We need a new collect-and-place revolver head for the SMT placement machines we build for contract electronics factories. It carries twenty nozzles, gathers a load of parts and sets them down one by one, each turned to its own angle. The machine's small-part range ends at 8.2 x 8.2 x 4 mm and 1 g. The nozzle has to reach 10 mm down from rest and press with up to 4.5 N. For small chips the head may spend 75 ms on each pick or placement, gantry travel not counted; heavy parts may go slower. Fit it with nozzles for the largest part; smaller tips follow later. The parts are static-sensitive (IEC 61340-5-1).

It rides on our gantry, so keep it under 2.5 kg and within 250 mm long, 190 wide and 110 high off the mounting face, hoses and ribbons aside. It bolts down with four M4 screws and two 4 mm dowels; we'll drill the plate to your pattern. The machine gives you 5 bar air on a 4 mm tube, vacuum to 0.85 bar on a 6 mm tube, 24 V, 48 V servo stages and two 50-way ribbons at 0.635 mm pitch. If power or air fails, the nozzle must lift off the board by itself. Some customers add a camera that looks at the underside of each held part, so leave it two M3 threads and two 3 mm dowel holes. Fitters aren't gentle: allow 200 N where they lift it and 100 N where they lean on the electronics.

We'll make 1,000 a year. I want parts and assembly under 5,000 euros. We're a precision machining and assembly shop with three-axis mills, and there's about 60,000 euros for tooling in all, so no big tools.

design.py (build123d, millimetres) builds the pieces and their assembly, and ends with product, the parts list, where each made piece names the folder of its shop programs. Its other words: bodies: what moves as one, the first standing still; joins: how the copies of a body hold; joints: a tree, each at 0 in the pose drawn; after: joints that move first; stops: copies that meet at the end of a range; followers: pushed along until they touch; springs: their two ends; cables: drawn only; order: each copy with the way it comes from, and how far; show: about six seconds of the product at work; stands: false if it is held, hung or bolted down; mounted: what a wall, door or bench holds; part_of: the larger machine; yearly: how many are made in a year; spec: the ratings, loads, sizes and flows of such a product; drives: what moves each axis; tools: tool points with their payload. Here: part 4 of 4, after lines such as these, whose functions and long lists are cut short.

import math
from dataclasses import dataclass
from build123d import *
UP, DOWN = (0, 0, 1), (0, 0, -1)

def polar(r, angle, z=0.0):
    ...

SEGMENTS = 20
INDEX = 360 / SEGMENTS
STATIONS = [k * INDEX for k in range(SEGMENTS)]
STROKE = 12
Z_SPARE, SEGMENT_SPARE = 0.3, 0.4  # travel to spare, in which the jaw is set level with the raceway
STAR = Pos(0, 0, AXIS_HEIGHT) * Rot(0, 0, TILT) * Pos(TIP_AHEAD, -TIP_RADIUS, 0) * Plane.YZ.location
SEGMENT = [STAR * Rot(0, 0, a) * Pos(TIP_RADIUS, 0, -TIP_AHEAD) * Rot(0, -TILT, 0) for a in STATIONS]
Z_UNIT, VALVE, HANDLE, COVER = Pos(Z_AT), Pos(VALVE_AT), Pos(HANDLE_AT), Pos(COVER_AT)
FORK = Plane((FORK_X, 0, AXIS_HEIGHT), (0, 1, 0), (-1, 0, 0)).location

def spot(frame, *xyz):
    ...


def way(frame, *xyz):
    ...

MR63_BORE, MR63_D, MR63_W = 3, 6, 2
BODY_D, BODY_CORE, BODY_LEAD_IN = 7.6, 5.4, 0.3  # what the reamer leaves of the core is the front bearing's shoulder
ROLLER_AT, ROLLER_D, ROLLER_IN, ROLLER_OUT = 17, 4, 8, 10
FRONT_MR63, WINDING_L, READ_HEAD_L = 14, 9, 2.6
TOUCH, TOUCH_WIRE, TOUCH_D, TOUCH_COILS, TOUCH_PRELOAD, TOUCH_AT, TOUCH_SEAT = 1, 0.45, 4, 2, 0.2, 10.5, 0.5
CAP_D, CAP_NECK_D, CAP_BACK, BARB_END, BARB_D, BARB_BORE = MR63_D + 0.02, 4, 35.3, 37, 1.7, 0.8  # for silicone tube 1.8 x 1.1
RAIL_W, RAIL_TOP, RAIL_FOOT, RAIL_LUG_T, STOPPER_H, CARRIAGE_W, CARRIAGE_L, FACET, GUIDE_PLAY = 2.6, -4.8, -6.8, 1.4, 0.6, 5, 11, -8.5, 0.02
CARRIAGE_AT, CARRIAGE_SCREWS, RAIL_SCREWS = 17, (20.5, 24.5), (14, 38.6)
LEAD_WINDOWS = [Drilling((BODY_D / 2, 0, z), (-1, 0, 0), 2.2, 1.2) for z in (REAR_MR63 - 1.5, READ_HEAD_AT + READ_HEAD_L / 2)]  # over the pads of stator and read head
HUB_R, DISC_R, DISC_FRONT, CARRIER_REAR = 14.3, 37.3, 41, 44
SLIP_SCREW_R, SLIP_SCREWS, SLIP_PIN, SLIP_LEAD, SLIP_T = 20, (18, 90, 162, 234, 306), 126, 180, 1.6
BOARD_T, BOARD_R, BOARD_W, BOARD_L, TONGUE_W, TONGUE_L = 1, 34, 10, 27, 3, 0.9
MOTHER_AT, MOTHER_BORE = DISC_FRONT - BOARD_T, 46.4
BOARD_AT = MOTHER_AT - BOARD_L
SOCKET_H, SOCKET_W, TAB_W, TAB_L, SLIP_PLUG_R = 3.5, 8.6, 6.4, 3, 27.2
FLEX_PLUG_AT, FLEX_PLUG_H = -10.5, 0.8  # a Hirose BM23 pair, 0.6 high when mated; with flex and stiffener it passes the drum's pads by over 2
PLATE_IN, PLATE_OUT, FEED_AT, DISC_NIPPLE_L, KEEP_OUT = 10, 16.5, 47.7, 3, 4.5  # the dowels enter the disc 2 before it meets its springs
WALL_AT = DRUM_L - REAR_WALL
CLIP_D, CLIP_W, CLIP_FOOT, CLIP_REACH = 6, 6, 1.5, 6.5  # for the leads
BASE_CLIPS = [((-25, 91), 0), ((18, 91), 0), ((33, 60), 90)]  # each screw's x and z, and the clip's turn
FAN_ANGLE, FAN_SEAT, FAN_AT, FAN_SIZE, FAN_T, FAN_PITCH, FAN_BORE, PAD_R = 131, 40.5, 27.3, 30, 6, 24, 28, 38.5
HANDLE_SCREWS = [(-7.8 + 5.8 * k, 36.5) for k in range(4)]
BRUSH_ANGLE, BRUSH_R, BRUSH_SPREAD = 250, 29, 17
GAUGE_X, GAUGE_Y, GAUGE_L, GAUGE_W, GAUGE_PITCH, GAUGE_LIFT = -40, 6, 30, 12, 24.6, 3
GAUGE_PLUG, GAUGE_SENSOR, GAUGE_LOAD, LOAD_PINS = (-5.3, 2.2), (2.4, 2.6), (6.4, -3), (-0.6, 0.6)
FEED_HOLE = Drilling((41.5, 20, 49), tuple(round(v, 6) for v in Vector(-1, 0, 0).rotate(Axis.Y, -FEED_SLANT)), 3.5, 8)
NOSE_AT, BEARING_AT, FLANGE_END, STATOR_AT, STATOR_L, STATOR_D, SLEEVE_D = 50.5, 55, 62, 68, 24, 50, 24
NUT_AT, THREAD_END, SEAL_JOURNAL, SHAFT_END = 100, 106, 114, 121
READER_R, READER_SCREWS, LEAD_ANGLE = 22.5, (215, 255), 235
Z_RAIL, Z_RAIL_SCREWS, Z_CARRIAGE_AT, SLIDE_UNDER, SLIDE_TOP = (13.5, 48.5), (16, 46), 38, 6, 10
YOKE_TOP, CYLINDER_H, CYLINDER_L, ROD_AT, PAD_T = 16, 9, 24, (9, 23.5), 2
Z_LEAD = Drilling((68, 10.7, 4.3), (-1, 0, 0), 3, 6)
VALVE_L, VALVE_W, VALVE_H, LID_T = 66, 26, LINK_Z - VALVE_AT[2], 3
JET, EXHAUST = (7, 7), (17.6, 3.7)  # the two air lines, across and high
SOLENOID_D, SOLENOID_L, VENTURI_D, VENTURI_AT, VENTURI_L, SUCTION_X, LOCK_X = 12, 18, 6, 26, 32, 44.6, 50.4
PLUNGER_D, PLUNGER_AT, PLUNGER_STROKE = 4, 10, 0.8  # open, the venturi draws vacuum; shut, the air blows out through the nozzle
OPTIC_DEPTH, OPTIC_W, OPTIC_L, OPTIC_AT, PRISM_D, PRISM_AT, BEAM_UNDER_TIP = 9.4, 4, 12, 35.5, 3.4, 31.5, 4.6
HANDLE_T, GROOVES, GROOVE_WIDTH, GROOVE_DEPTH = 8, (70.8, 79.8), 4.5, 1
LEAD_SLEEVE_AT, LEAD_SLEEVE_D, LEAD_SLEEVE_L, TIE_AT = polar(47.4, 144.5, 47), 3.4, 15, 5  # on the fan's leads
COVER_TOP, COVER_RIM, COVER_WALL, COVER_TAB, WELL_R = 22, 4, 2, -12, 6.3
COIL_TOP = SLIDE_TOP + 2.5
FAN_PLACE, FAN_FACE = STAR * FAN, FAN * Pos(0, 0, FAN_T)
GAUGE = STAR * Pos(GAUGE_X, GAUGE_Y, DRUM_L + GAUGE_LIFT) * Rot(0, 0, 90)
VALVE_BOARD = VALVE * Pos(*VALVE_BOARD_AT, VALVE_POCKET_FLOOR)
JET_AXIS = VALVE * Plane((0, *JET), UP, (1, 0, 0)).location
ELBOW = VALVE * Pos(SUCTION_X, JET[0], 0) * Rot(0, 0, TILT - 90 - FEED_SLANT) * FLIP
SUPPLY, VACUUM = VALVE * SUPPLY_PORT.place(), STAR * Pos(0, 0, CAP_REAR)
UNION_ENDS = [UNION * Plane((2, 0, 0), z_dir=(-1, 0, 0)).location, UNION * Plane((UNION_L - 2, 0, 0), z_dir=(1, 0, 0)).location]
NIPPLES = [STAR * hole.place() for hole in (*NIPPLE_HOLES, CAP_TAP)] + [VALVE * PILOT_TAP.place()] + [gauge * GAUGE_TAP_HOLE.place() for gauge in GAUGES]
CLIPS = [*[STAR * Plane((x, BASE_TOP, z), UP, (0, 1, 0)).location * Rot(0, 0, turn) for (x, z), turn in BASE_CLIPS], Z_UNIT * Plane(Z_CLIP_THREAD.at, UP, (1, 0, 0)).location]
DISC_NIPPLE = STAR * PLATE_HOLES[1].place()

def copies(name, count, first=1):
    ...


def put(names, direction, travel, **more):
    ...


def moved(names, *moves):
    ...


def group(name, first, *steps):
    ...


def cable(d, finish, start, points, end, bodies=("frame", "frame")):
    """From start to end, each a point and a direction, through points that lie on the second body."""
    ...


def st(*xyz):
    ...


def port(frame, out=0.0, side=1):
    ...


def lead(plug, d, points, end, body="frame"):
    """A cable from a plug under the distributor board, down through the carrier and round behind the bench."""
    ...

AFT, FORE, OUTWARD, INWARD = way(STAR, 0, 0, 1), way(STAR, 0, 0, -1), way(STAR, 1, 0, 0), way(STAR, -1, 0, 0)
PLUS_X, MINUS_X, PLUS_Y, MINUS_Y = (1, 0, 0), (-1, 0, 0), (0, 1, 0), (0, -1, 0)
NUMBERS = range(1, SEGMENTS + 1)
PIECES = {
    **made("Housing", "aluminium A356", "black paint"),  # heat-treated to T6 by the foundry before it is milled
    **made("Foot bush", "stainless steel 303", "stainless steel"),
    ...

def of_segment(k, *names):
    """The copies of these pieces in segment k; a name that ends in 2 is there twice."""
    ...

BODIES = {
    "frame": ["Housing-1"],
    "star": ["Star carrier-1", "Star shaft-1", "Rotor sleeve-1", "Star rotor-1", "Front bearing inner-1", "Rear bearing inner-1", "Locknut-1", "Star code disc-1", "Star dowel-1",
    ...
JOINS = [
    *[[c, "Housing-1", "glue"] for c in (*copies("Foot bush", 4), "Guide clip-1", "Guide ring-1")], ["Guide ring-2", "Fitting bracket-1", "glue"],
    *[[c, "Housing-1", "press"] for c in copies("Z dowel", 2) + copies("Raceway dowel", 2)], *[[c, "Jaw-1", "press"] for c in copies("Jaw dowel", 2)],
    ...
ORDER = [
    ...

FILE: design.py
    group("star", "Star carrier-1", moved("Star grommet-1", (FORE, 4), (INWARD, 25)), put("@motherboard", FORE, 50), put(copies("Bracket post", 4), FORE, 52), put("Vacuum ring dowel-1", FORE, 25),
          put("Slip ring dowel-1", AFT, 8), put("Slip ring-1", AFT, 5),
          put(copies("Slip ring screw", 5), AFT, 7), *[put(f"Nipple-{k}", way(NIPPLES[k - 1], *UP), 26) for k in NUMBERS], put(copies("Drive board", SEGMENTS), FORE, 50),
          put(copies("Board bracket", 2), FORE, 22), put(copies("Bracket screw", 4), FORE, 25),
          *[step for k, f in zip(NUMBERS, SEGMENT) for step in (put(f"@segment {k}", way(f, *DOWN), 36), moved(of_segment(k, "Carriage screw 2"), (way(f, *MINUS_X), 6), (FORE, 20)))]),
    group("stator", "Motor tube-1", put("Star stator-1", AFT, 30), put("Motor grommet-1", way(STAR, *polar(1, LEAD_ANGLE)), 9)),
    group("cap", "End cap-1", put("Shaft seal-1", FORE, 10), put("Nipple-21", way(NIPPLES[20], *UP), 10), put(["Vacuum fitting-1", "Vacuum collet-1"], AFT, 6)),
    group("motor", "Motor flange-1", put(copies("Disc dowel", 2), FORE, 8), put(["Front bearing inner-1", "Front bearing outer-1"], AFT, 10), put("Bearing retainer-1", AFT, 5),
          put(copies("Retainer screw", 3), AFT, 8), put("Star shaft-1", FORE, 76), put("Star dowel-1", FORE, 6), put("Rotor sleeve-1", AFT, 62), put("Star rotor-1", AFT, 52),
          put("@stator", AFT, 66), put(copies("Tube screw", 4), FORE, 34), put("End shield-1", AFT, 30), put("Encoder grommet-1", way(STAR, *polar(1, LEAD_ANGLE)), 7), put("Wave spring-1", AFT, 30),
          put(["Rear bearing inner-1", "Rear bearing outer-1"], AFT, 28), put("Nut washer-1", AFT, 24), put("Locknut-1", AFT, 24), put("Star read head-1", AFT, 24), put(copies("Read head screw", 2), AFT, 26),
          put("Star code disc-1", AFT, 18), put("@cap", AFT, 12), put(copies("Tie screw", 4), AFT, 38)),
    group("disc", "Distributor disc-1", put("Disc nipple-1", OUTWARD, 5)),
    group("slide", "Z slide-1", put("Z scale-1", DOWN, 3), put("Z coil-1", UP, 22), put(copies("Z coil screw", 2), UP, 22)),
    group("jaw", "Jaw-1", put("Jaw plate-1", MINUS_X, 3), put(copies("Jaw plate screw", 2), MINUS_X, 7)),
    group("valve", "Valve body-1", put("Venturi-1", PLUS_X, 40), put(copies("Valve pin", 2), UP, 8), put(["Solenoid-1", "Plunger-1"], MINUS_X, 27), put("Valve plug-1", PLUS_Y, 6),
          put(["Elbow-1", "Nipple-22"], DOWN, 5), put(["Supply fitting-1", "Supply collet-1"], PLUS_X, 6), put("Hose spigot-1", PLUS_X, 14), put("@gauge 2", UP, 8), put(copies("Valve board screw", 2), UP, 10)),
    group("fork", "Sensor fork-1", put(copies("Sensor optic", 2), PLUS_X, 16)),
    group("fittings", "Fitting bracket-1", put("Guide ring-2", UP, 4), put("Hose clip-1", DOWN, 5), put("Hose clip screw-1", DOWN, 13),
          put(["Air union-1", *copies("Union collet", 2)], UP, 5), put(copies("Union screw", 2), UP, 13)),
    group("carrier", "Board carrier-1", put(copies("Standoff", 4), DOWN, 18)),
    group("distributor", "Distributor board-1", put(["Power header-1", "Ribbon header-1"], UP, 4)),
    {"put": ["Housing-1"]},
    moved("Foot bush-1", (UP, 5), (INWARD, 15)), moved("Foot bush-2", (UP, 5), (INWARD, 20)), moved("Foot bush-3", (UP, 5), (OUTWARD, 30)), put("Foot bush-4", UP, 95),
    put(["Guide clip-1", "Guide ring-1"], UP, 30), put(copies("Z dowel", 2), UP, 70), put("Tube grommet-1", [-v for v in way(STAR, *FEED_HOLE.along)], 30), put("Brush block-1", FORE, 62), put(copies("Brush screw", 2), FORE, 65),
    moved(copies("Lead clip", len(BASE_CLIPS)), (UP, 3), (AFT, 45)), put(copies("Lead clip screw", len(BASE_CLIPS)), UP, 95),
    put("Handle-1", AFT, 45), put(copies("Handle screw", len(HANDLE_SCREWS)), FORE, 70), put("@motor", AFT, 70), put(copies("Motor screw", 4), AFT, 12),
    put(copies("Disc spring", 3), FORE, 64), put("@disc", FORE, 60), put(copies("Raceway dowel", 2), FORE, 15), put("Keeper ring-1", FORE, 15), put("@star", FORE, 56), put(copies("Star screw", 3), FORE, 58),
    put("Vacuum ring-1", FORE, 32), group("star cover", "Star cover-1", {"put": ["Star cover seal-1"], "from": list(AFT), "travel": 5}), put("@star cover", FORE, 30),
    put(copies("Sealing washer", 3), FORE, 30), put(copies("Star cover screw", 3), FORE, 36), put("Raceway-1", FORE, 22), put(copies("Raceway screw", 6), FORE, 25),
    moved("Z frame-1", (UP, 6), (OUTWARD, 50)), put(copies("Z frame screw", 2), UP, 65), put("Lead clip-4", PLUS_X, 8), put("Lead clip screw-4", PLUS_X, 12),
    moved("Z grommet-1", (PLUS_X, 7), (PLUS_Y, 30)), put("Z read head-1", UP, 55), put(copies("Z read head screw", 2), UP, 60),
    moved(["Z rail-1", "Z carriage-1"], (UP, 36), (PLUS_Y, 40)), put("Z rail screw-1", UP, 60), put("Z rail screw-2", UP, 25, aside={"Z carriage-1": [-STROKE, 0, 0]}),
    put(copies("Stop pad", 2), UP, 50), put("@slide", UP, 55), put(copies("Z slide screw", 2), UP, 50),
    put("Z magnet track-1", PLUS_Y, 22), put(copies("Magnet track screw", 2), UP, 60), moved("@jaw", (PLUS_Y, 2.1), (MINUS_X, 45)), put(copies("Jaw dowel", 2), UP, 50), put(copies("Jaw screw", 2), UP, 50),
    put(["Return cylinder-1", "Return rod-1"], UP, 40), put(copies("Cylinder screw", 2), UP, 40),
    moved("@valve", (UP, 7), (PLUS_Y, 45)), put(copies("Valve screw", 2), UP, 28), put("Valve lid-1", UP, 8), put(copies("Lid screw", 2), UP, 10),
    put("Link bracket-1", UP, 8), put(copies("Link screw", 4), UP, 12), put("@fork", MINUS_X, 15), put(copies("Fork screw", 2), MINUS_X, 18),
    put("@fittings", PLUS_Y, 60), put(copies("Fitting bracket screw", 2), UP, 14), put("Exhaust hose-1", PLUS_X, 80),
    put("Fan-1", way(FAN_PLACE, *UP), 15), put("Fan guard-1", way(FAN_PLACE, *UP), 8), put(copies("Fan screw", 4), way(FAN_PLACE, *UP), 15),
    moved(copies("Sensor board spacer", 2), (AFT, 4), (INWARD, 30)), moved("@gauge 1", (AFT, 3), (INWARD, 30)), put(copies("Sensor board screw", 2), AFT, 10),
    {"put": ["Cable tie-1"], "in_place": "tied"},
    moved("@carrier", (UP, 2), (MINUS_Y, 60)), put(copies("Board carrier screw", 3), UP, 40), put("@distributor", UP, 30), put(copies("Cover spacer", 4), UP, 36),
    put("Power ribbon-1", UP, 50), put("Signal ribbon-1", UP, 50), put("Cover-1", UP, 50), put(copies("Thumb screw", 4), UP, 28),
    *[put(f"@nozzle {k}", way(f, *DOWN), 6) for k, f in zip(NUMBERS, SEGMENT)],
]


def turned_with(k, *xyz):
    return spot(STAR * Rot(0, 0, STATIONS[k - 1]), *xyz)


TUBE_LOOP, TUBE_LOOP_R = (26.2, 27), 6


def segment_lines(k, frame):
    """The air tube from the segment's cap to its nipple; the flex from its read head to its drive board, and the tail of that flex to the stator."""
    bodies, (r, z) = (f"segment {k}", "star"), TUBE_LOOP
    loop = [turned_with(k, r + dr, y, z + dz) for angle, y in ((180, -2.2), (135, -2), (90, -1.4), (45, -0.7), (0, 0), (-45, 0.5), (-90, 0.5)) for dr, dz, _ in [polar(TUBE_LOOP_R, angle)]]
    stator, reader = (h.at[2] for h in LEAD_WINDOWS)
    return [cable(1.8, "white plastic", port(frame, BARB_END), loop, port(NIPPLES[k - 1], 3.6, -1), bodies),
            cable(0.3, "#a5561e plastic", (spot(frame, MR63_D / 2, 0.4, reader), way(frame, *PLUS_X)),
                  [turned_with(k, *p) for p in ((32, 0.4, 6.8), (34.8, 0, 3.8), (37, 0, 8), (37, 0, BOARD_AT))],
                  (turned_with(k, BOARD_R + BOARD_T + FLEX_PLUG_H, 0, BOARD_AT + BOARD_L / 2 + FLEX_PLUG_AT), AFT), bodies),
            cable(0.3, "#a5561e plastic", (spot(frame, MR63_D / 2, -0.4, stator), way(frame, *PLUS_X)), [spot(frame, BODY_D / 2 + 0.4, -0.4, z) for z in (stator + 1.2, reader - 1.2)],
                  (spot(frame, MR63_D / 2, -0.4, reader), way(frame, *MINUS_X)), (bodies[0], bodies[0]))]


def in_clip(clip, n, side=1):
    """Where the nth of six leads enters and leaves a clip."""
    x, z, _ = polar(CLIP_D / 2 - 1.15, 60 * n)
    return [spot(CLIPS[clip], CLIP_REACH + x, side * y, CLIP_D / 2 + 1 + z) for y in (-CLIP_W, -CLIP_W / 2, CLIP_W / 2, CLIP_W)]


def under_motor(n):
    """The way of the nth lead round the rear wall, and through both clips under the star motor."""
    dz, dy, _ = polar(1.85, 60 * n)
    return [st(-54 - dy, -30 + dy, 103 + dz), st(-42, -39 + dy, 100 + dz), *in_clip(0, n), *in_clip(1, n)]


def up_to_z_unit(n):
    dx, dy, _ = polar(1.85, 60 * n)
    return [(104 + dx, 37 + dy, 13), (90 + dx, 36 + dy, 36)]


def behind_valve(n):
    """On from there, through the clip on the Z frame's wall."""
    dz, dx, _ = polar(1.85, 60 * n)
    return [*under_motor(n), *up_to_z_unit(n), (77 + dx, 36, 53 + dz), *in_clip(3, n, -1), (66, 60 + dx, 57.5 + dz)]


# Supply, from the machine's head controller through the two ribbons (0.8 A a core):
#   48 V star servo stage, 2.2 A, 7.5 A peak: power ribbon, 10 cores a phase, distributor board, VH plug (10 A), star motor cable, Star stator
#   48 V Z servo stage, 0.7 A, 2.5 A peak: power ribbon, 4 cores a phase, distributor board, XH plug (3 A), Z motor cable, Z coil
#       Both stages limit their current and trip on I2t. The Z stage finds touch-down, and sets the placing force, by its current.
#   24 V 2.2 A at most: power ribbon, 4 cores, 3 A fuse on the distributor board, which feeds the rails below
#   24 V 1.6 A: slip ring cable, Brush block, Slip ring, Motherboard (two rails of 5 V 4 A), ten Drive boards on each (0.33 A at peak torque) and on one CAN bus,
#       flex, Nozzle read head and Nozzle stator
#   24 V 0.3 A: Sensor board 1 switches the Fan and reads holding vacuum; Sensor board 2 drives the Solenoid and reads working pressure;
#       a transistor on the distributor board drives the pilot valve of the Return cylinder
#   5 V 0.3 A, made on the distributor board: Star read head, Z read head, both Sensor optics, the memory chip; their signals leave by the signal ribbon
#   The machine's stop circuit cuts the 48 V and 24 V rails; the Return cylinder then vents and its spring lifts the Z slide. There is no brake.
#   The two lamps of the distributor board show its rails to a fitter who has taken the cover off.
CABLES = [
    *[line for k, frame in zip(NUMBERS, SEGMENT) for line in segment_lines(k, frame)],
    cable(1.2, "red plastic", (st(*polar(SLIP_SCREW_R, SLIP_LEAD, CARRIER_REAR)), FORE), [st(*polar(SLIP_SCREW_R, SLIP_LEAD, 37)), st(*polar(23.7, SLIP_LEAD, 32.8))],
          (st(*polar(SLIP_PLUG_R, SLIP_LEAD, MOTHER_AT - 3.6)), AFT), ("star", "star")),
    lead(0, 3.2, [st(-45, -19, 101), st(-33, -31, 90), st(-28.5, -38.5, 77), st(*polar(43.5, LEAD_ANGLE, 68)), st(*polar(35, LEAD_ANGLE, 65.1))], (st(*polar(24, LEAD_ANGLE, STATOR_AT - 3)), way(STAR, *polar(-1, LEAD_ANGLE)))),
    lead(1, 2, [st(-45, -24, 116), st(*polar(43, LEAD_ANGLE, 105)), st(*polar(35, LEAD_ANGLE, 103.05))], (st(*polar(25.3, LEAD_ANGLE, NUT_AT + 3)), way(STAR, *polar(-1, LEAD_ANGLE)))),
    lead(2, 2.6, [st(-48, -25, 100), st(-20, -33, 90), st(-12.5, -36, 72), st(*polar(36, BRUSH_ANGLE, 58))], (st(*polar(35.5, BRUSH_ANGLE, WALL_AT)), FORE)),
    lead(3, 1.8, [st(-62, -23, 92), st(-58, -22, 74), st(-56, -8, 62)], (spot(GAUGE, GAUGE_PLUG[0], GAUGE_W / 2, BOARD_T + 1.5), OUTWARD)),
    # the Z coil's lead is potted in the coil, and rolls in a loop over the magnet track
    lead(4, 1.8, [*behind_valve(0), (46, 60, 57), (39.5, 54.5, 57), (44, 48.5, 57.5), (49, 44.5, 56)], (spot(Z_UNIT, 50.5, 7.5, COIL_TOP), DOWN), "z slide"),
    lead(5, 1.5, [*under_motor(1), *up_to_z_unit(1), (80, 44.5, 42), spot(Z_UNIT, 70, *Z_LEAD.at[1:]), spot(Z_UNIT, 65, *Z_LEAD.at[1:]), spot(Z_UNIT, 56, *Z_LEAD.at[1:])], (spot(Z_UNIT, 46, *Z_LEAD.at[1:]), MINUS_X)),
    lead(6, 1.5, [*behind_valve(2), (45, 55, 60.5)], (spot(Z_UNIT, CYLINDER_L, 18, 22), MINUS_X)),
    lead(7, 1.6, [*behind_valve(3), (52, 62, 62), (42, 60.5, 72), (39.5, 59, 80.5)], (spot(VALVE_BOARD, GAUGE_PLUG[0], GAUGE_W / 2, BOARD_T + 1.5), MINUS_Y)),
    lead(8, 1.4, [*behind_valve(4), (48, 58, 64), (30, 55, 68.5), (14, 40, 69), (11.5, 26, 79), (13, 12, 85.5), (12, 2.5, 86)], (spot(FORK, 0, -OPTIC_AT - 2.5, 0), MINUS_X)),
    lead(9, 1.4, [*under_motor(5), st(38, -41, 96), st(45, -41, 86), *in_clip(2, 5), st(48, -40, 46), st(56, -40, 33), (28, 24, 9), (18, 6, 10)], (spot(FORK, 0, OPTIC_AT + 2.5, 0), MINUS_X)),
    *[cable(1.15, "grey rubber", (spot(FAN_PLACE, FAN_SIZE / 2, s - 10, 5.3), AFT),
            [*[spot(STAR * Pos(LEAD_SLEEVE_AT), s, 0, z) for z in (-1, 1, LEAD_SLEEVE_L - 1, LEAD_SLEEVE_L + 1)], st(s - 38, 24, 68), st(s - 37, 16, 68)],
            (spot(GAUGE, GAUGE_LOAD[0], GAUGE_LOAD[1] - s, BOARD_T + 1.6), FORE)) for s in LOAD_PINS],
    cable(LEAD_SLEEVE_D, "dark grey plastic", port(STAR * Pos(LEAD_SLEEVE_AT)), [], port(STAR * Pos(LEAD_SLEEVE_AT), LEAD_SLEEVE_L)),  # the sleeve over both leads of the fan
    *[cable(0.8, finish, (spot(VALVE, 3.8 + s, 9, 12.6), (0, 1, 1)), [spot(VALVE, 4.6 + s, 13.5 - s, 14.3), spot(VALVE, 12, 14.2 - s, 14.3), spot(VALVE, 26, 15 - s, 14.5)],
            (spot(VALVE_BOARD, GAUGE_LOAD[0] - 2.5, GAUGE_LOAD[1] - s, BOARD_T + 1.7), PLUS_X)) for s, finish in zip(LOAD_PINS, ("red plastic", "black plastic"))],
    # air: supply, working line, its pressure tap, holding vacuum tap, return cylinder
    cable(4, "black rubber", port(SUPPLY, 6), [(105, 32.5, 77.8)], port(UNION_ENDS[0], 0, -1)),
    cable(2.2, "white plastic", (spot(ELBOW, 4.5, 0, 3), way(ELBOW, *PLUS_X)), [spot(ELBOW, 11, 0, 3), st(31, 16.5, FEED_AT), st(28.5, 8.5, FEED_AT)], port(DISC_NIPPLE, 3.6, -1)),
    cable(1.8, "black rubber", (spot(ELBOW, -4.5, 0, 3), way(ELBOW, *MINUS_X)), [(55, 50, 68.5), (49, 59.5, 73.5), (47, 61.5, 81)], port(NIPPLES[23], 3.6, -1)),
    cable(1.8, "black rubber", port(NIPPLES[20], 3.6), [st(-27, -28, 118), st(-50, -24, 108), st(-65, -26, 92), st(-62, -25, 74), st(-61, -8, 63), st(-57, 6, 61.5)], port(NIPPLES[22], 3.6, -1)),
    cable(1.8, "black rubber", port(NIPPLES[21], 3.6), [(74.5, 37.5, 60.5), *in_clip(3, 1, -1), (66, 61.5, 59), (45, 52, 64)], (spot(Z_UNIT, CYLINDER_L, 14.5, 25), MINUS_X)),
]


def place_cycle(k):
    """Segment k sets its part down with a puff of air; the star then indexes the next one to the station while the nozzles turn to their angles."""
    return [{"move": {"z": STROKE, "valve": PLUNGER_STROKE}, "seconds": 0.35}, {"move": {"z": 0, "valve": 0}, "seconds": 0.35},
            {"move": {"star": -INDEX * k, **{f"nozzle {n}": 90 * k for n in NUMBERS}}, "seconds": 0.4}]


product = {
    "name": "Twenty-nozzle collect-and-place head",
    "yearly": 1000,
    "part_of": "SMT placement machine",
    "stands": False,
    "mounted": ["Housing-1"],
    "pieces": PIECES,
    "bodies": BODIES,
    "joins": JOINS,
    "joints": [
        {"name": "star", "type": "hinge", "on": "frame", "moves": "star", "at": st(0, 0, BEARING_AT), "axis": AFT},
        {"name": "return", "type": "slide", "on": "frame", "moves": "return rod", "at": spot(Z_UNIT, 20, *ROD_AT), "axis": MINUS_X, "range": [0, STROKE]},
        {"name": "z", "type": "slide", "on": "frame", "moves": "z slide", "at": spot(Z_UNIT, Z_CARRIAGE_AT, 0, 3), "axis": MINUS_X, "range": [-Z_SPARE, STROKE], "after": {"return": STROKE}},
        {"name": "valve", "type": "slide", "on": "frame", "moves": "plunger", "at": spot(JET_AXIS, 0, 0, SOLENOID_L), "axis": PLUS_X, "range": [0, PLUNGER_STROKE]},
        *[{"name": f"segment {k}", "type": "slide", "on": "star", "moves": f"segment {k}", "at": spot(f, RAIL_FOOT, 0, CARRIAGE_AT + CARRIAGE_L / 2), "axis": way(f, *DOWN),
           "range": [-SEGMENT_SPARE, STROKE + SEGMENT_SPARE]} for k, f in zip(NUMBERS, SEGMENT)],
        *[{"name": f"nozzle {k}", "type": "hinge", "on": f"segment {k}", "moves": f"rotor {k}", "at": spot(f, 0, 0, ROLLER_AT), "axis": way(f, *UP)} for k, f in zip(NUMBERS, SEGMENT)],
        *[{"name": f"touch-down {k}", "type": "slide", "on": f"rotor {k}", "moves": f"nozzle {k}", "at": spot(f, 0, 0, ROLLER_AT), "axis": way(f, *UP), "range": [0, TOUCH]}
          for k, f in zip(NUMBERS, SEGMENT)],
    ],
    "followers": [{"joint": f"segment {k}", "between": [f"Cam roller-{k}", "Raceway-1", "Jaw plate-1"], "toward": 1} for k in NUMBERS],

    "stops": [{"joint": "z", "at": -Z_SPARE, "between": ["Z slide-1", "Stop pad-2"]}, {"joint": "z", "at": STROKE, "between": ["Z slide-1", "Stop pad-1"]},
              *[{"joint": "return", "at": end, "between": ["Return rod-1", "Return cylinder-1"]} for end in (0, STROKE)],
              {"joint": "valve", "at": 0, "between": ["Plunger-1", "Solenoid-1"]}, {"joint": "valve", "at": PLUNGER_STROKE, "between": ["Plunger-1", "Venturi-1"]},
              *[{"joint": f"touch-down {k}", "at": at, "between": of_segment(k, *pair)} for k in NUMBERS
                for at, pair in ((0, ("Nozzle code disc", "Spindle sleeve")), (TOUCH, ("Nozzle shaft", "Spindle sleeve")))]],
    "springs": [{"copy": f"Touch-down spring-{k}", "from": [f"nozzle {k}", spot(f, 0, 0, TOUCH_AT)], "to": [f"rotor {k}", spot(f, 0, 0, FRONT_MR63)]} for k, f in zip(NUMBERS, SEGMENT)],
    "drives": [
        {"joint": "star", "by": ["Star stator-1", "Star rotor-1"], "rated": 0.5, "peak": 1.7, "speed": 1800, "brake": False},
        {"joint": "z", "by": ["Z magnet track-1", "Z coil-1"], "rated": 7, "peak": 25, "speed": 1500, "brake": False},
        {"joint": "return", "by": ["Return cylinder-1", "Return rod-1"], "rated": 4, "peak": 6, "speed": 200, "brake": False},
        {"joint": "valve", "by": ["Solenoid-1", "Plunger-1"], "rated": 2.5, "peak": 4, "speed": 150, "brake": False},
        *[{"joint": f"nozzle {k}", "by": [f"Nozzle stator-{k}", f"Nozzle rotor-{k}"], "rated": 0.0003, "peak": 0.0006, "speed": 3600, "brake": False} for k in NUMBERS],
    ],
    "tools": [{"on": f"Nozzle-{k}", "at": spot(f, 0, 0, 0), "payload_kg": 0.001} for k, f in zip(NUMBERS, SEGMENT)],
    "cables": CABLES,
    "order": ORDER,
    "show": [{"move": {"return": STROKE}, "seconds": 0.4}, *[step for k in (1, 2, 3) for step in place_cycle(k)],
             {"move": {"star": -360, **{f"nozzle {n}": 720 for n in NUMBERS}}, "seconds": 2}, {"move": {"return": 0}, "seconds": 0.4}],
    "spec": {"grams": 2250,  # an estimate, without the component camera
             "volts": 24,  # and 48 V for the star and Z motors
             "flows": [{"of": "air", "bar": 5, "in": spot(SUPPLY, 0, 0, 5), "out": spot(VALVE, VALVE_L + 9, *EXHAUST), "open": {"valve": 0}, "shut": {"valve": PLUNGER_STROKE}, "bore": 1},
                       {"of": "air", "bar": 0.85, "in": spot(NIPPLES[4], 0, 0, 3), "out": spot(VACUUM, 0, 0, 3), "bore": 0.4}],  # 0.85 bar of vacuum
             "loads": [{"on": "Handle-1", "newtons": 200, "way": DOWN, "at": spot(HANDLE, 87, 0, HANDLE_T)}, {"on": "Cover-1", "newtons": 100, "way": DOWN, "at": spot(COVER, 30, 0, COVER_TOP)},
                       {"joint": "z", "newtons": 4.5}, {"joint": "star", "newton_metres": 1.7}]},
}
